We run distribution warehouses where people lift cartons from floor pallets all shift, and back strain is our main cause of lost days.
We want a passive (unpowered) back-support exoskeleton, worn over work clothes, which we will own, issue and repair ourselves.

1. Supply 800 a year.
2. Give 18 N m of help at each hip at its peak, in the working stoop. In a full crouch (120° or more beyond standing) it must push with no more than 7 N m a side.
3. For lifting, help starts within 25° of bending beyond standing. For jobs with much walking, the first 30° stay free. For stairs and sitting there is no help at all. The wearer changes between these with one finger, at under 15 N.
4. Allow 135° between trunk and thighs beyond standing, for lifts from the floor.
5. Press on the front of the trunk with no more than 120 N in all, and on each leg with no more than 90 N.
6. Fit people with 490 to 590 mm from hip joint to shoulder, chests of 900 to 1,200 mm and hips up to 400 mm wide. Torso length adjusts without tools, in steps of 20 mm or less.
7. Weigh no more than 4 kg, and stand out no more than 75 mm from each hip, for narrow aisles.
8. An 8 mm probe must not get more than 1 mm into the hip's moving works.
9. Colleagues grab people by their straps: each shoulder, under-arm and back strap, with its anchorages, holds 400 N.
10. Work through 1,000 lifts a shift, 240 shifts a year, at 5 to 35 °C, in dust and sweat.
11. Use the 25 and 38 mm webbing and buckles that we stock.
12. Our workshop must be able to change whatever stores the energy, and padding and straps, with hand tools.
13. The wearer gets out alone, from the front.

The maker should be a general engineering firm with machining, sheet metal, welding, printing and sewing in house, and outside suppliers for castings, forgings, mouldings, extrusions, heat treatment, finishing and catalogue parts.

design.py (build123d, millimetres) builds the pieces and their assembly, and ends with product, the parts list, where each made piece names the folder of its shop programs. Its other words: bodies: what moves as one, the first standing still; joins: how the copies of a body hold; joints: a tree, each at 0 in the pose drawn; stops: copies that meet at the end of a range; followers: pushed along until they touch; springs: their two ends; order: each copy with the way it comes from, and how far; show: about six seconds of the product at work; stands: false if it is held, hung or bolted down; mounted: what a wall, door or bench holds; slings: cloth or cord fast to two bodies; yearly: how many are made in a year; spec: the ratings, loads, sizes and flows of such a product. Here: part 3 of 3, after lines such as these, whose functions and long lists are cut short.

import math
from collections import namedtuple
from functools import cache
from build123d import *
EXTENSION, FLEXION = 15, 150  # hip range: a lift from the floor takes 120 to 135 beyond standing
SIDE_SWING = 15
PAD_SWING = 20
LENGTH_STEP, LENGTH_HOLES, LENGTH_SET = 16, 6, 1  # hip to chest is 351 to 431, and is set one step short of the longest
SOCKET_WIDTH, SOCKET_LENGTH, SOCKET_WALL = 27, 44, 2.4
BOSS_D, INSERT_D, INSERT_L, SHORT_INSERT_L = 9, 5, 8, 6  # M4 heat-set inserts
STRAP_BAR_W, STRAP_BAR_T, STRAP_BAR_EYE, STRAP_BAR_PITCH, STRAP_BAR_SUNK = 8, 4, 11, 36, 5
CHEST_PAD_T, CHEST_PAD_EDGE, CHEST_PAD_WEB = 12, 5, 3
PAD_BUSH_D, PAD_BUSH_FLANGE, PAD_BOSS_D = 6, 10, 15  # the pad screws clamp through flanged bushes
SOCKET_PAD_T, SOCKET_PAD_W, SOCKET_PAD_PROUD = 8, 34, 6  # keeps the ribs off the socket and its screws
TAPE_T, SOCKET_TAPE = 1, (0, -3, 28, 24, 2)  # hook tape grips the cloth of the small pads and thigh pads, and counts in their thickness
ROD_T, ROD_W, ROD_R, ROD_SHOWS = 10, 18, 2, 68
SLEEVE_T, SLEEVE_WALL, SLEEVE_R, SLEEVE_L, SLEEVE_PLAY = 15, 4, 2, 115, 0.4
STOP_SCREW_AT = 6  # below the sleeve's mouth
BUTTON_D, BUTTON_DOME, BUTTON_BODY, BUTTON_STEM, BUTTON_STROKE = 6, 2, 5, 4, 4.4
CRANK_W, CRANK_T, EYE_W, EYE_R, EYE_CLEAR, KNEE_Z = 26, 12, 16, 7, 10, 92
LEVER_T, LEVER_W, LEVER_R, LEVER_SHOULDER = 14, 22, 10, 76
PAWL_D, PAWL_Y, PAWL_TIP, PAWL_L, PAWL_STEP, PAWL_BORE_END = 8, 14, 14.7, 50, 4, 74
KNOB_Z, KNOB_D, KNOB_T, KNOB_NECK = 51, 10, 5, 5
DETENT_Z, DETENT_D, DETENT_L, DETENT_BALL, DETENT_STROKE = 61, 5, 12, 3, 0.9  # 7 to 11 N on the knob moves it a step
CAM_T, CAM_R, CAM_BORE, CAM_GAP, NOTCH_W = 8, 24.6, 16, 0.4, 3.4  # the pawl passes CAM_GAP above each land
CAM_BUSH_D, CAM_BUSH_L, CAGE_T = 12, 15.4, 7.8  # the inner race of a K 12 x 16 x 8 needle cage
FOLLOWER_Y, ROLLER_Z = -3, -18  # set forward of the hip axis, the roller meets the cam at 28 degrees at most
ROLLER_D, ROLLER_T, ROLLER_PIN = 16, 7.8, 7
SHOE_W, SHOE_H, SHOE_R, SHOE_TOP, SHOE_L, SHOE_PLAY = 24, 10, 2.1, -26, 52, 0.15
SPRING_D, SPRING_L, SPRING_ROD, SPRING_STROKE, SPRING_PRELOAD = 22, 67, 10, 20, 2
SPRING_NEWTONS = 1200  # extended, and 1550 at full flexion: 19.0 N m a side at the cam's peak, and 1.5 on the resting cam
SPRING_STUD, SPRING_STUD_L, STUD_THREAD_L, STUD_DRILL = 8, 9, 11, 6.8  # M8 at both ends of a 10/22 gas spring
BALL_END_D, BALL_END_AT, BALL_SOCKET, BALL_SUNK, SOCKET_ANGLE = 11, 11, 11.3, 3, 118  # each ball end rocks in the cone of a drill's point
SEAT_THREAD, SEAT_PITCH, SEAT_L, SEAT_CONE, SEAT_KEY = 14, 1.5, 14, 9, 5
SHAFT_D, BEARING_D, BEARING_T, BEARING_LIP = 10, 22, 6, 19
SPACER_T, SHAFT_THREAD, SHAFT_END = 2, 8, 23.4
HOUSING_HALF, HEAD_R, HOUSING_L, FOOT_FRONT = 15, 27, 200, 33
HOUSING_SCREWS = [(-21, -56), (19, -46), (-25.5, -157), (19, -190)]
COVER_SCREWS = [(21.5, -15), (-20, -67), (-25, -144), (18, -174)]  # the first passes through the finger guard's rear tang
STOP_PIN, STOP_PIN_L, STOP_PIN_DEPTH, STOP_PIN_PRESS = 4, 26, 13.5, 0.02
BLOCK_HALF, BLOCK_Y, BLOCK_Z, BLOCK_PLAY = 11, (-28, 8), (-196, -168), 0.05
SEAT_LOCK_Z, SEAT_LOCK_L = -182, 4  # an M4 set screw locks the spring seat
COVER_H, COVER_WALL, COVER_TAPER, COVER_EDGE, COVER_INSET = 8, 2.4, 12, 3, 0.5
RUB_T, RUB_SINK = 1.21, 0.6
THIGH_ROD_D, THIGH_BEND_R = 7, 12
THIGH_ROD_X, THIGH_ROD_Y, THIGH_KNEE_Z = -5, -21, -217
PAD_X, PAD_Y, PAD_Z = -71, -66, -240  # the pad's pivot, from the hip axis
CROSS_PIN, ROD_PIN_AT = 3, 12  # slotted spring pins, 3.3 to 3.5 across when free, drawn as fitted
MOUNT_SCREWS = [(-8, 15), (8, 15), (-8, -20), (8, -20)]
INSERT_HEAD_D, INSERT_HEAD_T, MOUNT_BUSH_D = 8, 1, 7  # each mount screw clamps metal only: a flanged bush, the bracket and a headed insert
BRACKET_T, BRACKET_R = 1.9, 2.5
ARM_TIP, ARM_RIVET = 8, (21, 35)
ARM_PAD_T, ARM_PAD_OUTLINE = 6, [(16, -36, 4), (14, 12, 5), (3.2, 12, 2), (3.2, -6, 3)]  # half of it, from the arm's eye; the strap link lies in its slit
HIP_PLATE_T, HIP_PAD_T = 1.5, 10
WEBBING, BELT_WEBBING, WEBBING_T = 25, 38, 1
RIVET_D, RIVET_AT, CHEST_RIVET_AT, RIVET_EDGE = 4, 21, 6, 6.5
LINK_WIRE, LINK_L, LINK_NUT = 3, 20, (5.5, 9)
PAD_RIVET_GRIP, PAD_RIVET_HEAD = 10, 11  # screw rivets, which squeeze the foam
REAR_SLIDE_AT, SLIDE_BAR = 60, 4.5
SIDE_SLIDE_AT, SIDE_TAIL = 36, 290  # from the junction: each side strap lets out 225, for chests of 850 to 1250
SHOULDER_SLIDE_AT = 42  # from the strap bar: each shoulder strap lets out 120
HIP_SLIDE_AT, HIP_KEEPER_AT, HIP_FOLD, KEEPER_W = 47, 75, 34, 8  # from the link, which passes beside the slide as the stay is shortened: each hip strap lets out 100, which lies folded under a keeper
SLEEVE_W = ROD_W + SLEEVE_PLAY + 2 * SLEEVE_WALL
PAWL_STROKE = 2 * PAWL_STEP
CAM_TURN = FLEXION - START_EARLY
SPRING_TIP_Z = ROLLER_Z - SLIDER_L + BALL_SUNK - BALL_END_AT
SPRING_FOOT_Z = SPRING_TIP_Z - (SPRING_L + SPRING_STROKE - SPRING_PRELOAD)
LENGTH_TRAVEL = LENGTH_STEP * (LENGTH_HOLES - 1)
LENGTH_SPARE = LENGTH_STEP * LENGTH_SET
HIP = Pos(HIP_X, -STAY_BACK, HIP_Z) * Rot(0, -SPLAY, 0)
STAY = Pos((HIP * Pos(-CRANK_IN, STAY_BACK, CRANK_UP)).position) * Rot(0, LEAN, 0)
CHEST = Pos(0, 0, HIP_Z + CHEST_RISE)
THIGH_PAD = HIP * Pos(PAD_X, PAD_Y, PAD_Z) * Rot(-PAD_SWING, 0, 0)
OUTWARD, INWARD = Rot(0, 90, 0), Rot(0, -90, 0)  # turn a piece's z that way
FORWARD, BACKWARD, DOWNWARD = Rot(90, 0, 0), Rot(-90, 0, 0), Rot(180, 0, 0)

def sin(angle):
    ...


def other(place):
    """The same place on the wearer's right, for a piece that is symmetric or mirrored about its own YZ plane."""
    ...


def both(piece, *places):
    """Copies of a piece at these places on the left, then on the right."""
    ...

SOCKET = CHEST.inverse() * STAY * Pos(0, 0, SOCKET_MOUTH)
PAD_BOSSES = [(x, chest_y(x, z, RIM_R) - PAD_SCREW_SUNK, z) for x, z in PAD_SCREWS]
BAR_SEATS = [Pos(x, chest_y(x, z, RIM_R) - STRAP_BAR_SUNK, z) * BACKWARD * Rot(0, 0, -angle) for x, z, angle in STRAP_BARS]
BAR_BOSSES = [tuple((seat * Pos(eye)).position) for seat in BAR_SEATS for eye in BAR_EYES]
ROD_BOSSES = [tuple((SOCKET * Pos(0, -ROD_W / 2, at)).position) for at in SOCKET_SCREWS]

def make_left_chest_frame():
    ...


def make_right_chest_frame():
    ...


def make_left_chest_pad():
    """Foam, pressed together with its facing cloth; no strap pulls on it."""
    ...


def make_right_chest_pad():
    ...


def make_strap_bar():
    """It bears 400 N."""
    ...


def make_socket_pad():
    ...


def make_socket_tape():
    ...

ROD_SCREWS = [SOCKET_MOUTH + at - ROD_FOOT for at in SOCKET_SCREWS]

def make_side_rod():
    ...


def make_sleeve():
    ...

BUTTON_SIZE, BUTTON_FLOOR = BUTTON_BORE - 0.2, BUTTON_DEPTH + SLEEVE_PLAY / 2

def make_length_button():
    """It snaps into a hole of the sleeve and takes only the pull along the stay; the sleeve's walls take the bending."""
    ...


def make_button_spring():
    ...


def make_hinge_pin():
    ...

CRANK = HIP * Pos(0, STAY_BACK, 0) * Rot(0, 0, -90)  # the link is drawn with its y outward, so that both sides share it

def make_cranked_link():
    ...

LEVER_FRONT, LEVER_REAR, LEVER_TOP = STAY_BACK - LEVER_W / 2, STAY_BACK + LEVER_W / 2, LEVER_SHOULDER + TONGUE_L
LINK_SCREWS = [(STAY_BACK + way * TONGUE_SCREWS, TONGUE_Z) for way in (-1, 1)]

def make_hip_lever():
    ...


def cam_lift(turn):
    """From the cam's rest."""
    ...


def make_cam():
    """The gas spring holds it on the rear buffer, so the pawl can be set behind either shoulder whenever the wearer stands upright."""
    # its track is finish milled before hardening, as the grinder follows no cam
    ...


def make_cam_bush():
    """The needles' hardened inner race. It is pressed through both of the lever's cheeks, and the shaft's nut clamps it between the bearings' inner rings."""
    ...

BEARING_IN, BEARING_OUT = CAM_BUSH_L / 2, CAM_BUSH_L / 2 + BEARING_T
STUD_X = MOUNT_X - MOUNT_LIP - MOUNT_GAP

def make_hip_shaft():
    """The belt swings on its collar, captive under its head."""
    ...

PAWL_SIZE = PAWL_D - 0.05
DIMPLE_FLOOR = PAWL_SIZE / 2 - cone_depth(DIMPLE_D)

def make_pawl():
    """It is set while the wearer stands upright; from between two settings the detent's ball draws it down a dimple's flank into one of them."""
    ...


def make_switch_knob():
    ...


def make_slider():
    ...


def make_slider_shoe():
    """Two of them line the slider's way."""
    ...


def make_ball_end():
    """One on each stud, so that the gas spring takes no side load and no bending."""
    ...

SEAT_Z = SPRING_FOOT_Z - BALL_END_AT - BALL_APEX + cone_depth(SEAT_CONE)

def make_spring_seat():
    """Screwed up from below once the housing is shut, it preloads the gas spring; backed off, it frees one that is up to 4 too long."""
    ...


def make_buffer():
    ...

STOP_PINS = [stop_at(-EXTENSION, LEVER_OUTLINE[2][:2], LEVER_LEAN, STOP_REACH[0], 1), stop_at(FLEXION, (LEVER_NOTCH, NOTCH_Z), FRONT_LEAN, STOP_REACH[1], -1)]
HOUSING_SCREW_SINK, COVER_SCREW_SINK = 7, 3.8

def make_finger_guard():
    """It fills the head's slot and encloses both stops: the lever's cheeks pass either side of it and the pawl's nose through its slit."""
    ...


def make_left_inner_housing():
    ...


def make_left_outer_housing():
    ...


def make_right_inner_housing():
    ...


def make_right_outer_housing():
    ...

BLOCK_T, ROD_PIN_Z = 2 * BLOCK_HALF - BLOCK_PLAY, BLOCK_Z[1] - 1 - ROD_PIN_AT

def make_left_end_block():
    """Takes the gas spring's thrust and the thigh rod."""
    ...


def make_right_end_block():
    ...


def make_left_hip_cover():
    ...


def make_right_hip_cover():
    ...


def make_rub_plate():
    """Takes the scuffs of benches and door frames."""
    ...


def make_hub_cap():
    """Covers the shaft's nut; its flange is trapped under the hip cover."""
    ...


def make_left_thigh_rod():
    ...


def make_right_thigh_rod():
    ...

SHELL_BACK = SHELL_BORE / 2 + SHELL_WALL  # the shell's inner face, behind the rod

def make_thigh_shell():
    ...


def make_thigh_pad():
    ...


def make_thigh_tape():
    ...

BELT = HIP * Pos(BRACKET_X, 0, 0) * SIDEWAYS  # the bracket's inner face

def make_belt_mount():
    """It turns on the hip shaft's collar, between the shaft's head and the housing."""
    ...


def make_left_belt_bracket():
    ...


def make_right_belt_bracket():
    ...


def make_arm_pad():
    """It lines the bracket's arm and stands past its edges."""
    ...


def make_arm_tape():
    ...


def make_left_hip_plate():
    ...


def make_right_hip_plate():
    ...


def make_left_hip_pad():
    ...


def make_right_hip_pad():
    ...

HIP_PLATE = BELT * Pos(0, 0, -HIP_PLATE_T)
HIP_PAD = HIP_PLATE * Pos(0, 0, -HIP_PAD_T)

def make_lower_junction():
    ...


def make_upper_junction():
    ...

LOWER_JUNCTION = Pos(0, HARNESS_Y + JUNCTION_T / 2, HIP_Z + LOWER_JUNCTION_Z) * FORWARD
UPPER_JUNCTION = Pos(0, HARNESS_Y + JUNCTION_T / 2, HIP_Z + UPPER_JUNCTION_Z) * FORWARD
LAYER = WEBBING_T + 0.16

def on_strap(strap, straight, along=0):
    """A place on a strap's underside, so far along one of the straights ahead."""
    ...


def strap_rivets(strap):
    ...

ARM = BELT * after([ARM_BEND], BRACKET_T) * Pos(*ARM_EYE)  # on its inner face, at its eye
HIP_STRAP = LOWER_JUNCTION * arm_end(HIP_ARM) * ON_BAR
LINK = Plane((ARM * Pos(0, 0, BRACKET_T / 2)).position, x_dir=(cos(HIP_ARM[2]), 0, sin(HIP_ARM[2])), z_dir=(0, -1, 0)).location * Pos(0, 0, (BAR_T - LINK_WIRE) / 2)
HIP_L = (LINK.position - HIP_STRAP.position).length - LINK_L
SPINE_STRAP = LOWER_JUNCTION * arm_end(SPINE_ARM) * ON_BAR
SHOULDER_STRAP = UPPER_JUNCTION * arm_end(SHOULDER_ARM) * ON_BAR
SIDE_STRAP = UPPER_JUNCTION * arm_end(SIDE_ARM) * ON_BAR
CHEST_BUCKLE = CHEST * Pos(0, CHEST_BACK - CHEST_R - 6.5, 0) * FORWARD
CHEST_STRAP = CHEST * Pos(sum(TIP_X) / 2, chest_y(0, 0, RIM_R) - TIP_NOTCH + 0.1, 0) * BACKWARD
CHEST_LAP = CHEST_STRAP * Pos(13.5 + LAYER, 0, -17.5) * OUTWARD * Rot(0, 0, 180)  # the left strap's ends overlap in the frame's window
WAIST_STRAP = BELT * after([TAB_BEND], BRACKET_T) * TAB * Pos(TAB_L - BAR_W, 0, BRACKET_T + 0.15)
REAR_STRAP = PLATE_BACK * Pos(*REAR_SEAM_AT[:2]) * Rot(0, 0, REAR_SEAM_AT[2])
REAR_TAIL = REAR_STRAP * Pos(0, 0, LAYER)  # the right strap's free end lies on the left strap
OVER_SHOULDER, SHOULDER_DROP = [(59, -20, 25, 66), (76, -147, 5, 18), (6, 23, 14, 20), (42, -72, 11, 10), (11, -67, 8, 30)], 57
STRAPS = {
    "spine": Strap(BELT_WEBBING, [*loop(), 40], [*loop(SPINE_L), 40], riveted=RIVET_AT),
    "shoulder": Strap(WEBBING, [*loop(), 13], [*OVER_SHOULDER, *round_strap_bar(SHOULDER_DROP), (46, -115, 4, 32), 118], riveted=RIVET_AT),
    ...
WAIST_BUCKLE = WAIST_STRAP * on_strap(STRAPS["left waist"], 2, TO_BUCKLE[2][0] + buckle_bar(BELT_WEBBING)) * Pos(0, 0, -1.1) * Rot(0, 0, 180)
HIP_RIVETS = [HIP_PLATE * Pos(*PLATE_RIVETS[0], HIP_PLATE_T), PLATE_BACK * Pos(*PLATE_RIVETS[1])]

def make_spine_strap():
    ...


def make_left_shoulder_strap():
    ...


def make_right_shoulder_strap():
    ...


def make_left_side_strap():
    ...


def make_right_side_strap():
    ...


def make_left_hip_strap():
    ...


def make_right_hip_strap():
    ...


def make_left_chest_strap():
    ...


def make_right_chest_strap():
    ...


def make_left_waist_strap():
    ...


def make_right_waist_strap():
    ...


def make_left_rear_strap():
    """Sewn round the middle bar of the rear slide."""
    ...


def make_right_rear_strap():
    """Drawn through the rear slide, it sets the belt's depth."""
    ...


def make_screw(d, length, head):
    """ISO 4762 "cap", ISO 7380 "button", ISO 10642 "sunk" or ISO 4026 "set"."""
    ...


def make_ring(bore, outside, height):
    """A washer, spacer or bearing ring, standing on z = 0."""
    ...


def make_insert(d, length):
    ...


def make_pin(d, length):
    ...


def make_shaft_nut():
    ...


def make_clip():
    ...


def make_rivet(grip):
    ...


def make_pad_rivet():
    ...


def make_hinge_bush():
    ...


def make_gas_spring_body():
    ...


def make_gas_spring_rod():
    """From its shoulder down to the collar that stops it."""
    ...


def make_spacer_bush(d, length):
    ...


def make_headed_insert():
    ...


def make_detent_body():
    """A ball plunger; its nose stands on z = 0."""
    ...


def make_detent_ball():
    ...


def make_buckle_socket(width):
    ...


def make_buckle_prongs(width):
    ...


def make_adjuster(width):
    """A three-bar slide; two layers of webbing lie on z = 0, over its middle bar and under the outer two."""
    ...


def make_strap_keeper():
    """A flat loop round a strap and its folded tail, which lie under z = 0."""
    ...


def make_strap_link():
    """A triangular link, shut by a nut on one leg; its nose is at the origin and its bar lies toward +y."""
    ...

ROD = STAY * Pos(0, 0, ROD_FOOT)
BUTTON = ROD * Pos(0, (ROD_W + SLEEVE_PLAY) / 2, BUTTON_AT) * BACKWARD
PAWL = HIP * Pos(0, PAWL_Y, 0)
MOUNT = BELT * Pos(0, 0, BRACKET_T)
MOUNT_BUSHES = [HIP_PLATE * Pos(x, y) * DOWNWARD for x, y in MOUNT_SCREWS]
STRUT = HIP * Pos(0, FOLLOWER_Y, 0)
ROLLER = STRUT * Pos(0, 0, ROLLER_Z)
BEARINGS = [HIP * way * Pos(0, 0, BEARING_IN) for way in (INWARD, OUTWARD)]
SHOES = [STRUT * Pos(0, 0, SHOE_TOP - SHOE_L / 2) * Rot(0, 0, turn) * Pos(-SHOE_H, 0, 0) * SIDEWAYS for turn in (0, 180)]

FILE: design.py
ROD_INSERTS, SHORT_INSERTS = ([CHEST * Pos(boss) * BACKWARD for boss in bosses] for bosses in (ROD_BOSSES, PAD_BOSSES + BAR_BOSSES))
PAD_BUSHES = [CHEST * Pos(boss) * BACKWARD * Pos(0, 0, CHEST_PAD_WEB) for boss in PAD_BOSSES]
SOCKET_WALL_AT = CHEST * SOCKET * Pos(-SOCKET_WIDTH / 2, ROD_W / 2, SOCKET_LENGTH / 2) * Rot(0, 0, -0.6) * INWARD
COVER = HIP * Pos(HOUSING_HALF, 0, 0)
HIP_SLIDE, HIP_KEEPER = HIP_STRAP * Pos(HIP_L - HIP_SLIDE_AT, 0, -LAYER), HIP_STRAP * Pos(HIP_L - HIP_KEEPER_AT, 0, WEBBING_T)
SIDE_SLIDE = SIDE_STRAP * Pos(SIDE_SLIDE_AT, 0, -LAYER)
SHOULDER_SLIDE = SHOULDER_STRAP * on_strap(STRAPS["shoulder"], len(OVER_SHOULDER), SHOULDER_DROP - SHOULDER_SLIDE_AT)
REAR_SLIDE = REAR_STRAP * Pos(REAR_SLIDE_AT, 0)

if __name__ == "__main__":
    assembly = Compound(children=[
        CHEST * make_left_chest_frame(),  # Left chest frame-1
        CHEST * make_right_chest_frame(),  # Right chest frame-1
        CHEST * make_left_chest_pad(),  # Left chest pad-1
        CHEST * make_right_chest_pad(),  # Right chest pad-1
        *both(make_insert(4, INSERT_L), *ROD_INSERTS),  # Rod insert
        *both(make_insert(4, SHORT_INSERT_L), *SHORT_INSERTS),  # Frame insert
        *both(make_spacer_bush(PAD_BUSH_D, CHEST_PAD_WEB), *PAD_BUSHES),  # Pad bush
        *both(make_screw(4, 8, "button"), *[place * Pos(0, 0, 1) for place in PAD_BUSHES]),  # Pad screw
        *both(make_strap_bar(), *[CHEST * seat for seat in BAR_SEATS]),  # Strap bar
        *both(make_screw(4, 10, "button"), *[CHEST * Pos(boss) * BACKWARD * Pos(0, 0, STRAP_BAR_T) for boss in BAR_BOSSES]),  # Strap bar screw
        *both(make_socket_tape(), SOCKET_WALL_AT * Pos(0, SOCKET_PAD_PROUD - SOCKET_PAD_W / 2)),  # Socket tape
        *both(make_socket_pad(), SOCKET_WALL_AT * Pos(0, SOCKET_PAD_PROUD - SOCKET_PAD_W / 2, TAPE_T)),  # Socket pad
        *both(make_side_rod(), ROD),  # Side rod
        *both(make_screw(4, 25, "button"), *[ROD * Pos(0, ROD_W / 2, z) * BACKWARD for z in ROD_SCREWS]),  # Rod screw
        *both(make_sleeve(), STAY),  # Sleeve
        *both(make_screw(3, 6, "button"), STAY * Pos(0, -SLEEVE_W / 2, SLEEVE_L - STOP_SCREW_AT) * FORWARD),  # Stop screw
        *both(make_length_button(), BUTTON),  # Length button
        *both(make_button_spring(), BUTTON * Pos(0, 0, -BUTTON_FLOOR)),  # Button spring
        *both(make_hinge_pin(), STAY * Pos(0, -SLEEVE_W / 2, 0) * BACKWARD),  # Hinge pin
        *both(make_clip(), STAY * Pos(0, SLEEVE_W / 2 + 0.15, 0) * BACKWARD * Rot(0, 0, -90)),  # Hinge clip
        *both(make_hinge_bush(), *[STAY * way * Pos(0, 0, EYE_W / 2) for way in (FORWARD, BACKWARD)]),  # Hinge bush
        *both(make_cranked_link(), CRANK),  # Cranked link
        *both(make_screw(4, 16, "sunk"), *[HIP * Pos(-LEVER_T / 2 - 1, y, z) * INWARD for y, z in LINK_SCREWS]),  # Link screw
        *both(make_hip_lever(), HIP),  # Hip lever
        *both(make_pawl(), PAWL * Pos(0, 0, PAWL_TIP)),  # Pawl
        *both(make_switch_knob(), PAWL * Pos(PAWL_SIZE / 2, 0, KNOB_Z) * OUTWARD),  # Switch knob
        *both(make_detent_body(), HIP * Pos(0, LEVER_REAR - DETENT_L, DETENT_Z) * BACKWARD),  # Detent body
        *both(make_detent_ball(), PAWL * Pos(0, DIMPLE_FLOOR + DETENT_BALL / 2 / sin(SOCKET_ANGLE / 2), DETENT_Z)),  # Detent ball
        *both(make_cam(), HIP),  # Cam
        *both(make_cam_bush(), HIP * OUTWARD),  # Cam bush
        *both(make_ring(CAM_BUSH_D + 0.02, CAM_BORE - 0.02, CAGE_T), HIP * OUTWARD * Pos(0, 0, -CAGE_T / 2)),  # Needle cage
        *both(make_finger_guard(), HIP),  # Finger guard
        *both(make_hip_shaft(), HIP * OUTWARD),  # Hip shaft
        *both(make_ring(SHAFT_D, 13.8, BEARING_T), *BEARINGS),  # Bearing inner ring
        *both(make_ring(14.4, BEARING_D, BEARING_T), *BEARINGS),  # Bearing outer ring
        *both(make_ring(SHAFT_D, 13, SPACER_T), HIP * OUTWARD * Pos(0, 0, BEARING_OUT)),  # Shaft spacer
        *both(make_shaft_nut(), HIP * OUTWARD * Pos(0, 0, BEARING_OUT + SPACER_T)),  # Shaft nut
        HIP * make_left_inner_housing(),  # Left inner housing-1
        other(HIP) * make_right_inner_housing(),  # Right inner housing-1
        HIP * make_left_outer_housing(),  # Left outer housing-1
        other(HIP) * make_right_outer_housing(),  # Right outer housing-1
        *both(make_screw(4, 16, "cap"), *[HIP * Pos(HOUSING_HALF - HOUSING_SCREW_SINK, y, z) * OUTWARD for y, z in HOUSING_SCREWS]),  # Housing screw
        *both(make_pin(STOP_PIN, STOP_PIN_L), *[HIP * Pos(-STOP_PIN_L / 2, y, z) * OUTWARD for y, z in STOP_PINS]),  # Stop pin
        *both(make_buffer(), *[HIP * Pos(0, y, z) * OUTWARD for y, z in STOP_PINS]),  # Buffer
        *both(make_slider_shoe(), *SHOES),  # Slider shoe
        *both(make_slider(), ROLLER),  # Slider
        *both(make_ring(ROLLER_PIN + 0.02, ROLLER_D, ROLLER_T), ROLLER * OUTWARD * Pos(0, 0, -ROLLER_T / 2)),  # Roller
        *both(make_pin(ROLLER_PIN, LEVER_T), ROLLER * OUTWARD * Pos(0, 0, -LEVER_T / 2)),  # Roller pin
        *both(make_gas_spring_rod(), STRUT * Pos(0, 0, SPRING_TIP_Z)),  # Gas spring rod
        *both(make_gas_spring_body(), STRUT * Pos(0, 0, SPRING_FOOT_Z)),  # Gas spring body
        *both(make_ball_end(), STRUT * Pos(0, 0, SPRING_TIP_Z), STRUT * Pos(0, 0, SPRING_FOOT_Z) * DOWNWARD),  # Ball end
        *both(make_spring_seat(), STRUT * Pos(0, 0, SEAT_Z)),  # Spring seat
        *both(make_screw(4, SEAT_LOCK_L, "set"), STRUT * Pos(SEAT_THREAD / 2 + SEAT_LOCK_L - 0.03, 0, SEAT_LOCK_Z) * OUTWARD),  # Seat lock screw
        HIP * make_left_end_block(),  # Left end block-1
        other(HIP) * make_right_end_block(),  # Right end block-1
        COVER * make_left_hip_cover(),  # Left hip cover-1
        other(COVER) * make_right_hip_cover(),  # Right hip cover-1
        *both(make_insert(3, 4), *[COVER * Pos(0, y, z) * INWARD for y, z in COVER_SCREWS]),  # Cover insert
        *both(make_screw(3, 30, "cap"), *[HIP * Pos(COVER_SCREW_SINK - HOUSING_HALF, y, z) * INWARD for y, z in COVER_SCREWS]),  # Cover screw
        *both(make_hub_cap(), COVER * OUTWARD),  # Hub cap
        *both(make_rub_plate(), COVER * Pos(COVER_H - RUB_SINK + RUB_T / 2, 0, 0)),  # Rub plate
        HIP * make_left_thigh_rod(),  # Left thigh rod-1
        other(HIP) * make_right_thigh_rod(),  # Right thigh rod-1

        *both(make_pin(CROSS_PIN, 20), HIP * Pos(0.1 - BLOCK_HALF, THIGH_ROD_Y, ROD_PIN_Z) * OUTWARD),  # Rod pin
        *both(make_pin(CROSS_PIN, 10), HIP * Pos(PAD_X, PAD_Y + THIGH_ROD_D / 2 - 0.2, PAD_Z) * FORWARD),  # Pad pin
        *both(make_thigh_shell(), THIGH_PAD),  # Thigh shell
        *both(make_thigh_tape(), THIGH_PAD * Pos(0, SHELL_BACK, 0) * BACKWARD),  # Thigh tape
        *both(make_thigh_pad(), THIGH_PAD * Pos(0, SHELL_BACK + TAPE_T, 0) * BACKWARD),  # Thigh pad
        *both(make_belt_mount(), MOUNT),  # Belt mount
        *both(make_headed_insert(), *[MOUNT * Pos(x, y) * DOWNWARD for x, y in MOUNT_SCREWS]),  # Mount insert
        BELT * make_left_belt_bracket(),  # Left belt bracket-1
        other(BELT) * make_right_belt_bracket(),  # Right belt bracket-1
        HIP_PLATE * make_left_hip_plate(),  # Left hip plate-1
        other(HIP_PLATE) * make_right_hip_plate(),  # Right hip plate-1
        HIP_PAD * make_left_hip_pad(),  # Left hip pad-1
        other(HIP_PAD) * make_right_hip_pad(),  # Right hip pad-1
        *both(make_spacer_bush(MOUNT_BUSH_D, HIP_PLATE_T), *MOUNT_BUSHES),  # Mount bush
        *both(make_screw(4, 12, "button"), *[place * Pos(0, 0, 1) for place in MOUNT_BUSHES]),  # Mount screw
        *both(make_rivet(BRACKET_T + HIP_PLATE_T), BELT * Pos(*ARM_RIVET, BRACKET_T)),  # Bracket rivet
        *both(make_arm_tape(), ARM * Pos(0, 0, -TAPE_T)),  # Arm tape
        *both(make_arm_pad(), ARM * Pos(0, 0, -ARM_PAD_T)),  # Arm pad
        LINK * Rot(0, 0, 90) * make_strap_link(),  # Strap link-1
        other(LINK * Rot(0, 0, 90)) * Rot(0, 180, 0) * make_strap_link(),  # Strap link-2
        WAIST_STRAP * make_left_waist_strap(),  # Left waist strap-1
        other(WAIST_STRAP) * make_right_waist_strap(),  # Right waist strap-1
        WAIST_BUCKLE * make_buckle_socket(BELT_WEBBING),  # Waist buckle socket-1
        WAIST_BUCKLE * make_buckle_prongs(BELT_WEBBING),  # Waist buckle prongs-1
        REAR_STRAP * make_left_rear_strap(),  # Left rear strap-1
        REAR_TAIL * make_right_rear_strap(),  # Right rear strap-1
        REAR_SLIDE * make_adjuster(BELT_WEBBING),  # Rear adjuster-1
        CHEST_LAP * make_left_chest_strap(),  # Left chest strap-1
        other(CHEST_STRAP) * make_right_chest_strap(),  # Right chest strap-1
        CHEST_BUCKLE * make_buckle_socket(WEBBING),  # Chest buckle socket-1
        CHEST_BUCKLE * make_buckle_prongs(WEBBING),  # Chest buckle prongs-1
        UPPER_JUNCTION * make_upper_junction(),  # Upper junction-1
        LOWER_JUNCTION * make_lower_junction(),  # Lower junction-1
        SPINE_STRAP * make_spine_strap(),  # Spine strap-1
        SHOULDER_STRAP * make_left_shoulder_strap(),  # Left shoulder strap-1
        other(SHOULDER_STRAP) * make_right_shoulder_strap(),  # Right shoulder strap-1
        SIDE_STRAP * make_left_side_strap(),  # Left side strap-1
        other(SIDE_STRAP) * make_right_side_strap(),  # Right side strap-1
        HIP_STRAP * make_left_hip_strap(),  # Left hip strap-1
        other(HIP_STRAP) * make_right_hip_strap(),  # Right hip strap-1
        *both(make_rivet(2 * WEBBING_T), *[strap * rivet for strap in (SHOULDER_STRAP, HIP_STRAP) for rivet in strap_rivets(STRAPS["hip"])]),  # Strap rivet
        *[SPINE_STRAP * rivet * make_rivet(2 * WEBBING_T) for rivet in strap_rivets(STRAPS["spine"])],  # Spine rivet
        *[CHEST_LAP * rivet * make_rivet(2 * WEBBING_T) for rivet in strap_rivets(STRAPS["left chest"])],  # Chest rivet
        *both(make_pad_rivet(), *HIP_RIVETS),  # Hip pad rivet
        *both(make_adjuster(WEBBING), SIDE_SLIDE),  # Side adjuster
        *both(make_adjuster(WEBBING), HIP_SLIDE),  # Hip adjuster
        *both(make_adjuster(WEBBING), SHOULDER_SLIDE),  # Shoulder adjuster
        *both(make_strap_keeper(), HIP_KEEPER),  # Strap keeper
    ])


# ---- The product

SIDES = ("left", "right")
PER_SIDE = {"Rod insert": len(ROD_INSERTS), "Frame insert": len(SHORT_INSERTS), "Pad bush": len(PAD_BUSHES), "Pad screw": len(PAD_BUSHES), "Strap bar": len(BAR_SEATS),
            "Strap bar screw": len(BAR_BOSSES), "Ball end": 2, "Rod screw": 2, "Hinge bush": 2, "Link screw": 2, "Bearing inner ring": 2,
            "Bearing outer ring": 2, "Housing screw": len(HOUSING_SCREWS), "Stop pin": 2, "Buffer": 2, "Slider shoe": 2, "Cover insert": len(COVER_SCREWS), "Cover screw": len(COVER_SCREWS),
            "Mount screw": len(MOUNT_SCREWS), "Mount bush": len(MOUNT_SCREWS), "Mount insert": len(MOUNT_SCREWS), "Strap rivet": 4, "Hip pad rivet": 2}
YELLOW, GREY = "#e8bb10", "#7b838a"


def copies(side, *names):
    """That side's copies of these pieces; a name in small letters is a handed piece."""
    found = []
    for name in names:
        count = PER_SIDE.get(name, 1)
        first = 1 + count * SIDES.index(side)
        found += [f"{side.title()} {name}-1"] if name.islower() else [f"{name}-{k}" for k in range(first, first + count)]
    return found


def point(side, place):
    x, y, z = place.position
    return [x if side == "left" else -x, y, z]


def way(side, place, x, y, z):
    """A direction, given in a place's own axes."""
    return point(side, Pos((place * Pos(x, y, z)).position - place.position))


def pivot(side, place, x, y, z):
    """A hinge's axis, such that both sides move alike."""
    return [v if side == "left" else -v for v in way(side, place, x, y, z)]


def bodies(side):
    shared = ["Waist buckle socket", "Waist buckle prongs", "Rear adjuster"] if side == "left" else []
    found = {body: copies(side, *names) for body, names in {
        "sleeve": ("Sleeve", "Stop screw", "Hinge pin", "Hinge clip"),
        "button": ("Length button",),
        "link": ("Cranked link", "Hinge bush", "Link screw", "Hip lever", "Detent body", "Cam bush", "Needle cage", "Hip shaft", "Bearing inner ring", "Shaft spacer", "Shaft nut"),
        "cam": ("Cam",),
        "pawl": ("Pawl", "Switch knob"),
        "detent ball": ("Detent ball",),
        "thigh": ("inner housing", "outer housing", "Bearing outer ring", "Housing screw", "Stop pin", "Buffer", "Finger guard", "Slider shoe", "Gas spring body", "Spring seat", "Seat lock screw",
                  "end block", "hip cover", "Cover insert", "Cover screw", "Hub cap", "Rub plate", "thigh rod", "Rod pin", "Pad pin"),
        "slider": ("Slider", "Roller pin", "Gas spring rod"),
        "roller": ("Roller",),
        "thigh pad": ("Thigh shell", "Thigh tape", "Thigh pad"),
        "belt": ("Belt mount", "Mount insert", "Mount bush", "belt bracket", "Bracket rivet", "Arm tape", "Arm pad", "hip plate", "hip pad", "Hip pad rivet", "Mount screw", "Strap link",
                 "waist strap", "rear strap", *shared)}.items()}
    for body, end in zip(("slider", "thigh"), copies(side, "Ball end")):
        found[body].append(end)
    return {f"{side} {body}": members for body, members in found.items()}


def joints(side):
    def joint(name, kind, on, moves, place, axis, **more):
        return {"name": f"{side} {name}", "type": kind, "on": on if on == "vest" else f"{side} {on}", "moves": f"{side} {moves}", "at": point(side, place),
                "axis": (pivot if kind == "hinge" else way)(side, place, *axis), **more}

    return [joint("length", "slide", "vest", "sleeve", STAY * Pos(0, 0, SLEEVE_L - 20), (0, 0, -1), range=[LENGTH_SPARE - LENGTH_TRAVEL, LENGTH_SPARE], after={f"{side} lock": BUTTON_STROKE},
                  holds_by=copies(side, "Length button", "Sleeve")),
            joint("lock", "slide", "vest", "button", BUTTON, (0, 0, -1), range=[0, BUTTON_STROKE]),
            joint("side hinge", "hinge", "sleeve", "link", STAY, (0, -1, 0), range=[-SIDE_SWING, SIDE_SWING], holds_by="hand"),
            joint("hip", "hinge", "link", "thigh", HIP, (-1, 0, 0), range=[-EXTENSION, FLEXION], holds_by="hand"),  # the wearer's body moves every hinge
            joint("cam", "hinge", "thigh", "cam", HIP, (1, 0, 0), range=[0, CAM_TURN]),
            joint("spring", "slide", "thigh", "slider", STRUT * Pos(0, 0, SHOE_TOP - SHOE_L / 2), (0, 0, -1), range=[0, cam_lift(CAM_TURN)]),
            joint("roller", "hinge", "slider", "roller", ROLLER, (1, 0, 0)),
            joint("switch", "slide", "link", "pawl", PAWL * Pos(0, 0, KNOB_Z), (0, 0, 1), range=[0, PAWL_STROKE], holds_by=copies(side, "Detent ball", "Pawl")),
            joint("detent", "slide", "link", "detent ball", PAWL * Pos(0, PAWL_D / 2, DETENT_Z), (0, 1, 0), range=[0, DETENT_STROKE]),
            joint("pad swivel", "hinge", "thigh", "thigh pad", THIGH_PAD, (1, 0, 0), range=[0, 2 * PAD_SWING], holds_by="hand"),
            joint("belt pivot", "hinge", "link", "belt", HIP * Pos(STUD_X, 0, 0), (1, 0, 0), slack=True, holds_by="hand")]  # a free swing on the shaft's collar, with no stop of its own


def stops(side):
    rear, front = copies(side, "Buffer")
    ends = [("length", (LENGTH_SPARE - LENGTH_TRAVEL, LENGTH_SPARE), "Stop screw", "Side rod"), ("side hinge", (-SIDE_SWING, SIDE_SWING), "Sleeve", "Cranked link"),
            ("switch", (0, PAWL_STROKE), "Switch knob", "Hip lever"), ("pad swivel", (0, 2 * PAD_SWING), "Thigh shell", "Pad pin")]
    return [*({"joint": f"{side} {joint}", "at": at, "between": copies(side, *pair)} for joint, limits, *pair in ends for at in limits),
            *({"joint": f"{side} hip", "at": at, "between": [*copies(side, "Hip lever"), buffer]} for at, buffer in ((-EXTENSION, rear), (FLEXION, front))),
            *({"joint": f"{side} lock", "at": at, "between": copies(side, "Length button", end)} for at, end in ((0, "Sleeve"), (BUTTON_STROKE, "Side rod"))),
            {"joint": f"{side} cam", "at": 0, "between": [*copies(side, "Cam"), rear]}]


def springs(side):
    return [{"copy": copies(side, "Button spring")[0], "from": ["vest", point(side, BUTTON * Pos(0, 0, -BUTTON_FLOOR))], "to": [f"{side} button", point(side, BUTTON * Pos(0, 0, -BUTTON_BODY))]}]


def followers(side):
    """The gas spring turns the cam back against the pawl or the rear buffer, the roller rides on the cam, and the detent's ball rides on the pawl."""
    return [{"joint": f"{side} cam", "between": copies(side, "Cam", "Pawl"), "toward": -1},
            {"joint": f"{side} spring", "between": copies(side, "Roller", "Cam"), "toward": -1},
            {"joint": f"{side} detent", "between": copies(side, "Detent ball", "Pawl"), "toward": -1}]


def joins(side):
    def each(many, one, kind):
        return [[copy, *copies(side, one), kind] for copy in copies(side, many)]

    shoulder, under_arm, hip, waist, chest = copies(side, "shoulder strap", "side strap", "hip strap", "waist strap", "chest strap")
    upper_bar, side_bar = copies(side, "Strap bar")
    half, chest_loop = ("socket", "tie") if side == "left" else ("prongs", "sew")
    return [*each("Rod insert", "chest frame", "press"), *each("Frame insert", "chest frame", "press"), *each("Cover insert", "hip cover", "press"),
            *each("Mount insert", "Belt mount", "press"),  # knurled inserts, pressed in hot
            *each("Cam bush", "Hip lever", "press"), *each("Hinge bush", "Cranked link", "press"), *each("Stop pin", "inner housing", "press"), [copies(side, "Bearing outer ring")[0], *copies(side, "inner housing"), "press"],
            *each("Roller pin", "Slider", "press"), *each("thigh rod", "end block", "press"), *each("Rod pin", "thigh rod", "press"), *each("Pad pin", "thigh rod", "press"),
            *each("Rub plate", "hip cover", "glue"), *each("Thigh tape", "Thigh shell", "glue"), *each("Socket tape", "chest frame", "glue"), *each("Arm tape", "belt bracket", "glue"),
            *each("Thigh pad", "Thigh tape", "glue"), *each("Socket pad", "Socket tape", "glue"), *each("Arm pad", "Arm tape", "glue"),  # no glue here: the tape's hooks hold the pad's cloth over the whole face, and pull off by hand
            *each("Strap link", "belt bracket", "linked"), *each("rear strap", "hip plate", "sew"),
            *each("chest strap", "chest frame", chest_loop), [under_arm, side_bar, "tie"], *each("waist strap", "belt bracket", "tie"),  # loops, each sewn or riveted to itself
            [shoulder, "Upper junction-1", "tie"], [hip, "Lower junction-1", "tie"],  # loops, each closed by two rivets
            [under_arm, "Upper junction-1", "tie"], [shoulder, upper_bar, "tie"], *each("hip strap", "Strap link", "tie"),  # loops, each closed by its slide
            *each("Side adjuster", "side strap", "clamp"), *each("Shoulder adjuster", "shoulder strap", "clamp"), *each("Hip adjuster", "hip strap", "clamp"), *each("Strap keeper", "hip strap", "clamp"),
            [chest, f"Chest buckle {half}-1", "tie"], [waist, f"Waist buckle {half}-1", "tie"]]  # a tied end lies in a ladder lock, which holds by friction and can be let out


def steps(side):
    """One side's groups, and how they go together."""
    def put(names, place=None, direction=None, travel=30, pick=slice(None), **more):
        step = {"put": [f"@{side} {names[1:]}"] if names[0] == "@" else copies(side, *names.split(", "))[pick], **more}
        return step if place is None else {**step, "from": way(side, place, *direction), "travel": travel}

    def group(name, *inside):
        return {"group": f"{side} {name}", "steps": list(inside)}

    def bearing(k, direction):
        return {**put("Bearing inner ring", HIP, direction), "put": [copies(side, ring)[k] for ring in ("Bearing inner ring", "Bearing outer ring")]}

    out, inward, back, front, up, down = (1, 0, 0), (-1, 0, 0), (0, 1, 0), (0, -1, 0), (0, 0, 1), (0, 0, -1)
    first, second = slice(0, 1), slice(1, 2)
    pressed = {copies(side, "Length button")[0]: way(side, BUTTON, 0, 0, -BUTTON_STROKE)}
    return [group("cam", put("Cam"), put("Needle cage", HIP, out), put("Finger guard", HIP, out)),
            group("lever", put("Hip lever"), put("Pawl", HIP, down, 80), put("Switch knob", HIP, out), put("Detent body, Detent ball", HIP, back), put("@cam", HIP, down, 45),
                  put("Cam bush", HIP, out)),
            group("shaft", put("Belt mount"), put("Mount insert", HIP, inward), put("Hip shaft", HIP, inward, 55)),
            group("block", put("end block"), put("thigh rod", HIP, down, 40), put("Rod pin", HIP, out)),  # pressed in a jig that holds the rod's knee and lines up the cross holes
            group("strut", put("Slider"), put("Roller", HIP, up), put("Roller pin", HIP, out), put("Ball end", HIP, down, pick=first), put("Gas spring body, Gas spring rod", HIP, down),
                  put("Ball end", HIP, down, pick=second), put("@block", HIP, down)),
            group("cover", put("hip cover"), put("Cover insert", HIP, inward), put("Hub cap", HIP, inward), put("Rub plate", HIP, out)),
            group("crank", put("Cranked link"), put("Hinge bush", HIP, front, pick=first), put("Hinge bush", HIP, back, pick=second)),
            group("thigh pad", put("Thigh shell"), put("Thigh tape", THIGH_PAD, back, 45), put("Thigh pad", THIGH_PAD, back, 45)),
            # the hip unit is stacked on its open inner half with the gas spring slack; the spring seat loads it only once the housing is shut
            group("hip unit", put("inner housing"), bearing(0, out), put("@shaft", HIP, inward, 50), put("Stop pin", HIP, out), put("Buffer", HIP, out), put("Slider shoe", HIP, out, pick=first),
                  put("@strut", HIP, out), put("Slider shoe", HIP, out, pick=second), put("@lever", HIP, out, 40), bearing(1, out), put("Shaft spacer", HIP, out), put("Shaft nut", HIP, out),
                  put("outer housing", HIP, out), put("Housing screw", HIP, out), put("Spring seat", HIP, down), put("Seat lock screw", HIP, out),
                  put("@cover", HIP, out), put("Cover screw", HIP, inward, 35), put("@thigh pad", HIP, inward, 90), put("Pad pin", HIP, front),
                  put("@crank", HIP, up), put("Link screw", HIP, inward), put("Sleeve", STAY, up), put("Hinge pin", STAY, front, 35), put("Hinge clip", STAY, down, 15)),
            group("belt", put("belt bracket"), put("hip plate", HIP, inward, 60), put("Bracket rivet", HIP, out, 10), put("hip pad", HIP, inward, 130), put("Arm tape", ARM, down), put("Arm pad", ARM, down),
                  *(put("Hip pad rivet", place, up, 15, pick=slice(k, k + 1)) for k, place in enumerate(HIP_RIVETS)),
                  put("Strap link", in_place="opened")),  # hooked through the bracket's eye and screwed shut
            group("half", put("chest frame"), put("Rod insert, Frame insert", CHEST, back), put("Side rod", CHEST, back), put("Rod screw", CHEST, back), put("chest strap", in_place="threaded"),
                  put("chest pad", CHEST, back, 180), put("Pad bush", CHEST, back), put("Pad screw", CHEST, back), put("Socket tape", SOCKET_WALL_AT, up, 10), put("Socket pad", SOCKET_WALL_AT, up, 10),
                  put("Strap bar", CHEST, back, 40), put("Strap bar screw", CHEST, back, 40), put("shoulder strap", in_place="threaded"), put("side strap", in_place="threaded"),
                  *(put(f"{name} adjuster", along=copies(side, f"{name.lower()} strap")[0]) for name in ("Shoulder", "Side")),
                  put("Button spring", STAY, back), put("Length button", STAY, back), put("@hip unit", STAY, down, 90, aside=pressed), put("Stop screw", STAY, front),
                  put("@belt", HIP, inward, 40), put("Mount bush", HIP, inward), put("Mount screw", HIP, inward))]


def threaded(*names):
    return [{"put": [name], "in_place": "threaded"} for name in names]


def strung(strap, *names):
    return {"put": list(names), "along": strap}


def move(seconds, **joints):
    pairs = {name.replace("_", " "): to if isinstance(to, tuple) else (to, to) for name, to in joints.items()}
    return {"move": {f"{side} {name}": to[k] for name, to in pairs.items() for k, side in enumerate(SIDES)}, "seconds": seconds}


def made(name, material, finish, **more):
    return {name: {"folder": name.lower().replace(" ", "_"), "material": material, "finish": finish, **more}}


def handed(name, material, finish, **more):
    return made(f"Left {name}", material, finish, **more) | made(f"Right {name}", material, finish, **more)


def bought(name, finish, material, grams, **more):
    return {"bought": name, "finish": finish, "material": material, "grams": grams, **more}


def male(d, pitch, end, start=0):
    return [{"male": True, "d": d, "pitch": pitch, "from": [0, 0, start], "to": [0, 0, end]}]


def female(d, pitch, start, end):
    return [{"male": False, "d": d, "pitch": pitch, "from": start, "to": end}]


BLACK_METAL, BLACK_PLASTIC, CLOTH = "#17181a anodised aluminium", "black plastic", "#141416 fabric"
GAS_SPRING = f"nitrogen gas spring {SPRING_ROD}/{SPRING_D} with grease chamber, stroke {SPRING_STROKE}, {SPRING_NEWTONS} N, M{SPRING_STUD} ends"
DETENT = f"spring ball plunger M{DETENT_D} x {DETENT_L}, 8 to 14 N, with locking patch"
BEARING = f"sealed full-complement ball bearing 6900, {SHAFT_D} x {BEARING_D} x {BEARING_T}, C0 1.9 kN"

product = {
    "name": "Passive back-support exoskeleton",
    "yearly": 800,
    "pieces": {
        **handed("chest frame", "PA6-GF30", f"{YELLOW} plastic"),
        **handed("chest pad", "foam", CLOTH),  # all pads are faced with cloth on both sides
        **made("Strap bar", "aluminium 5052-H32", BLACK_METAL),
        **made("Socket pad", "foam", CLOTH),
        **made("Socket tape", "fabric", CLOTH),
        **made("Length button", "stainless steel 303", "stainless steel"),
        **made("Button spring", "stainless steel 304", "stainless steel"),
        **made("Side rod", "aluminium 6061-T6", f"{YELLOW} paint"),
        **made("Sleeve", "aluminium 6061-T6", BLACK_METAL),
        **made("Hinge pin", "stainless steel 303", "stainless steel"),
        **made("Cranked link", "aluminium 7075-T6", BLACK_METAL),
        **made("Hip lever", "aluminium 7075-T6", BLACK_METAL),
        **made("Pawl", "alloy steel 42CrMo4", "blackened steel", threads=female(4, 0.7, [PAWL_D / 2, 0, KNOB_Z - PAWL_TIP], [-PAWL_D / 2, 0, KNOB_Z - PAWL_TIP])),
        **made("Switch knob", "stainless steel 303", "stainless steel", threads=male(4, 0.7, -7, -1.5)),
        **made("Cam", "case-hardening steel 16MnCr5", "blackened steel"),
        **made("Cam bush", "bearing steel 100Cr6", "steel"),
        **made("Finger guard", "aluminium 7075-T6", BLACK_METAL),
        **made("Hip shaft", "stainless steel 303", "stainless steel"),
        **handed("inner housing", "aluminium 6061-T6", BLACK_METAL),
        **handed("outer housing", "aluminium 6061-T6", BLACK_METAL),
        **made("Buffer", "TPU", "black rubber"),
        **made("Slider shoe", "acetal (POM)", "white plastic"),
        **made("Slider", "aluminium 7075-T6", "anodised aluminium"),
        **made("Spring seat", "stainless steel 303", "stainless steel", threads=male(SEAT_THREAD, SEAT_PITCH, -SEAT_L)),
        **made("Ball end", "brass C360", "brass"),
        **handed("end block", "aluminium 6061-T6", BLACK_METAL, threads=female(SEAT_THREAD, SEAT_PITCH, [0, FOLLOWER_Y, BLOCK_Z[1]], [0, FOLLOWER_Y, BLOCK_Z[0]])),
        **handed("hip cover", "PC-ABS", f"{YELLOW} plastic"),
        **made("Hub cap", "aluminium 6061-T6", f"{GREY} anodised aluminium"),
        **made("Rub plate", "aluminium 5052-H32", f"{GREY} anodised aluminium"),
        **handed("thigh rod", "alloy steel 42CrMo4", "#1c1c1e zinc steel"),
        **made("Thigh shell", "PA6-GF30", BLACK_PLASTIC),
        **made("Thigh pad", "foam", CLOTH),
        **made("Thigh tape", "fabric", CLOTH),
        **made("Belt mount", "acetal (POM)", BLACK_PLASTIC),
        **handed("belt bracket", "steel S500MC", "zinc steel"),
        **made("Arm pad", "foam", CLOTH),
        **made("Arm tape", "fabric", CLOTH),
        **handed("hip plate", "PP", "#e8a810 plastic"),
        **handed("hip pad", "foam", CLOTH),
        **made("Upper junction", "aluminium 5052-H32", BLACK_METAL),
        **made("Lower junction", "aluminium 5052-H32", BLACK_METAL),
        **made("Spine strap", "fabric", CLOTH),
        **handed("rear strap", "fabric", CLOTH),
        **handed("shoulder strap", "fabric", CLOTH),
        **handed("side strap", "fabric", CLOTH),
        **handed("hip strap", "fabric", CLOTH),
        **handed("chest strap", "fabric", CLOTH),
        **handed("waist strap", "fabric", CLOTH),
        "Gas spring body": bought(GAS_SPRING, "blackened steel", "steel", 74, threads=male(SPRING_STUD, 1.25, -SPRING_STUD_L)),
        "Gas spring rod": bought(GAS_SPRING, "chrome", "steel", 30, threads=male(SPRING_STUD, 1.25, SPRING_STUD_L)),
        "Roller": bought("needle track roller RSTO 5 TN, 7 x 16 x 7.8", "steel", "bearing steel", 9),
        "Roller pin": bought("hardened cylindrical roller DIN 5402 7 x 14", "steel", "bearing steel", 4),
        "Needle cage": bought("needle roller cage K 12 x 16 x 8", "steel", "bearing steel", 2.9),
        "Bearing inner ring": bought(BEARING, "steel", "bearing steel", 3.5),
        "Bearing outer ring": bought(BEARING, "steel", "bearing steel", 6.5),
        "Shaft spacer": bought("spacer ring 10 x 13 x 2", "steel", "stainless steel", 1),
        "Shaft nut": {"bought": "ISO4032 M8"},  # tightened to 8 N m; it and all screws without a locking patch are set with medium threadlocker
        "Hinge bush": bought("flanged steel-backed PTFE bush 6 x 8 x 8", "steel", "steel", 1.7),
        "Hinge clip": {"bought": "DIN6799 4"},
        "Detent body": bought(DETENT, "blackened steel", "steel", 1.1, threads=male(DETENT_D, 0.8, DETENT_L)),
        "Detent ball": bought(DETENT, "steel", "steel", 0.11),
        "Stop pin": bought(f"hardened dowel pin ISO 8734 {STOP_PIN} x {STOP_PIN_L}", "steel", "bearing steel", 2.5),
        "Rod pin": bought("spring pin ISO 8752 3 x 20", "blackened steel", "spring steel", 0.7),
        "Pad pin": bought("spring pin ISO 8752 3 x 10", "steel", "spring steel", 0.4),
        "Rod insert": {"bought": f"INSERT M4x{INSERT_L}"},
        "Frame insert": {"bought": f"INSERT M4x{SHORT_INSERT_L}"},
        "Cover insert": {"bought": "INSERT M3x4"},
        "Mount insert": bought(f"knurled heat-set insert M4 x {INSERT_L}, with head {INSERT_HEAD_D} x {INSERT_HEAD_T}", "brass", "brass", 1,
                               threads=female(4, 0.7, [0, 0, 0], [0, 0, -INSERT_HEAD_T - INSERT_L])),
        "Mount bush": bought(f"flanged spacer bush M4, {MOUNT_BUSH_D} x {HIP_PLATE_T}, flange {PAD_BUSH_FLANGE} x 1", "blackened steel", "steel", 0.8),
        "Pad bush": bought(f"flanged spacer bush M4, {PAD_BUSH_D} x {CHEST_PAD_WEB}, flange {PAD_BUSH_FLANGE} x 1", "blackened steel", "steel", 0.8),
        "Pad screw": {"bought": "ISO7380 M4x8", "finish": "blackened steel"},
        "Strap bar screw": {"bought": "ISO7380 M4x10", "finish": "blackened steel"},
        "Rod screw": {"bought": "ISO7380 M4x25", "finish": "blackened steel"},
        "Stop screw": {"bought": "ISO7380 M3x6", "finish": "stainless steel"},
        "Link screw": {"bought": "ISO10642 M4x16", "finish": "blackened steel"},
        "Housing screw": {"bought": "ISO4762 M4x16", "finish": "blackened steel"},
        "Cover screw": {"bought": "ISO4762 M3x30 with nylon locking patch", "finish": "blackened steel"},  # fitted dry, which keeps the PC-ABS cover from stress cracking
        "Seat lock screw": {"bought": f"ISO4026 M4x{SEAT_LOCK_L}", "finish": "blackened steel"},
        "Mount screw": {"bought": "ISO7380 M4x12", "finish": "blackened steel"},  # tightened to 1.5 N m
        **{name: bought("screw rivet 4 x 2", "chrome", "brass", 1.1, set=True) for name in ("Strap rivet", "Chest rivet")},
        "Spine rivet": bought("screw rivet 4 x 2", "blackened steel", "brass", 1.1, set=True),
        "Bracket rivet": bought("screw rivet 4 x 3", "chrome", "brass", 1.3, set=True),
        "Strap link": bought(f"screw-gate delta link, {LINK_WIRE} mm wire, for 25 mm webbing, working load 400 N", "steel", "stainless steel", 5.5),
        "Hip pad rivet": bought(f"screw rivet {RIVET_D} x {PAD_RIVET_GRIP}, {PAD_RIVET_HEAD} mm caps", "blackened steel", "brass", 1.2, set=True),
        **{name: bought("three-bar strap clip 25 mm", BLACK_PLASTIC, "acetal (POM)", 3) for name in ("Side adjuster", "Shoulder adjuster", "Hip adjuster")},
        "Strap keeper": bought("strap keeper clip 25 mm", BLACK_PLASTIC, "acetal (POM)", 1),
        "Rear adjuster": bought("three-bar strap clip 38 mm", BLACK_PLASTIC, "acetal (POM)", 5),
        "Chest buckle socket": bought("side-release buckle 25 mm", BLACK_PLASTIC, "acetal (POM)", 7),
        "Chest buckle prongs": bought("side-release buckle 25 mm", BLACK_PLASTIC, "acetal (POM)", 5),
        "Waist buckle socket": bought("side-release buckle 38 mm", BLACK_PLASTIC, "acetal (POM)", 15),
        "Waist buckle prongs": bought("side-release buckle 38 mm", BLACK_PLASTIC, "acetal (POM)", 11),
    },
    "bodies": {"vest": ["Left chest frame-1", "Right chest frame-1"], **bodies("left"), **bodies("right")},  # only the straps join the two frames
    "joins": [*joins("left"), *joins("right"), ["Spine strap-1", "Upper junction-1", "tie"], ["Spine strap-1", "Lower junction-1", "tie"],  # loops, each sewn or riveted to itself
              ["Left rear strap-1", "Rear adjuster-1", "sew"], ["Right rear strap-1", "Rear adjuster-1", "tie"]],  # a sewn loop, and a free end that the slide holds by friction
    "joints": joints("left") + joints("right"),
    "stops": stops("left") + stops("right"),
    "springs": springs("left") + springs("right"),
    "followers": followers("left") + followers("right"),
    "slings": [["Left hip strap-1", "vest", "left belt"], ["Right hip strap-1", "vest", "right belt"], ["Right waist strap-1", "left belt", "right belt"], ["Right rear strap-1", "left belt", "right belt"]],
    # It is passive: there is no motor, supply, board, sensor or cable. The wearer loads the gas springs, and they give the work back.
    "order": [*steps("left"), *steps("right"), {"put": ["@left half"]}, {"put": ["@right half"], "from": [-1, 0, 0], "travel": 60},
              strung("Left chest strap-1", "Chest buckle socket-1", "Chest buckle prongs-1"), {"put": ["Chest rivet-1", "Chest rivet-2"], "from": [1, 0, 0], "travel": 10},
              strung("Left shoulder strap-1", "Upper junction-1"), *threaded("Spine strap-1"), strung("Spine strap-1", "Lower junction-1"),
              *threaded("Left hip strap-1", "Right hip strap-1"), *(strung(*copies(side, "hip strap", "Hip adjuster", "Strap keeper")) for side in SIDES),
              {"put": [*copies("left", "Strap rivet"), *copies("right", "Strap rivet"), "Spine rivet-1", "Spine rivet-2"], "from": [0, -1, 0], "travel": 10},
              *threaded("Left rear strap-1"), strung("Left rear strap-1", "Rear adjuster-1"), *threaded("Right rear strap-1"),
              *threaded("Left waist strap-1", "Right waist strap-1"), strung("Left waist strap-1", "Waist buckle socket-1", "Waist buckle prongs-1")],
    "show": [move(0.2, lock=BUTTON_STROKE), move(0.6, length=-2 * LENGTH_STEP, side_hinge=6), move(0.2, lock=0),
             move(1.4, hip=135, pad_swivel=1.5 * PAD_SWING, belt_pivot=-25), move(1.1, hip=0, pad_swivel=0, belt_pivot=0),
             move(0.2, switch=PAWL_STEP), move(0.5, hip=(45, -10)), move(0.6, hip=(-10, 45)), move(0.3, hip=0),
             move(0.2, switch=PAWL_STROKE), move(0.5, hip=(90, 0)), move(0.5, hip=0, side_hinge=0)],
    "stands": False,
    "mounted": ["Left shoulder strap-1", "Right shoulder strap-1"],
    "spec": {"grams": 3300,
             "loads": [{"joint": f"{side} hip", "newton_metres": 20} for side in SIDES]},
}
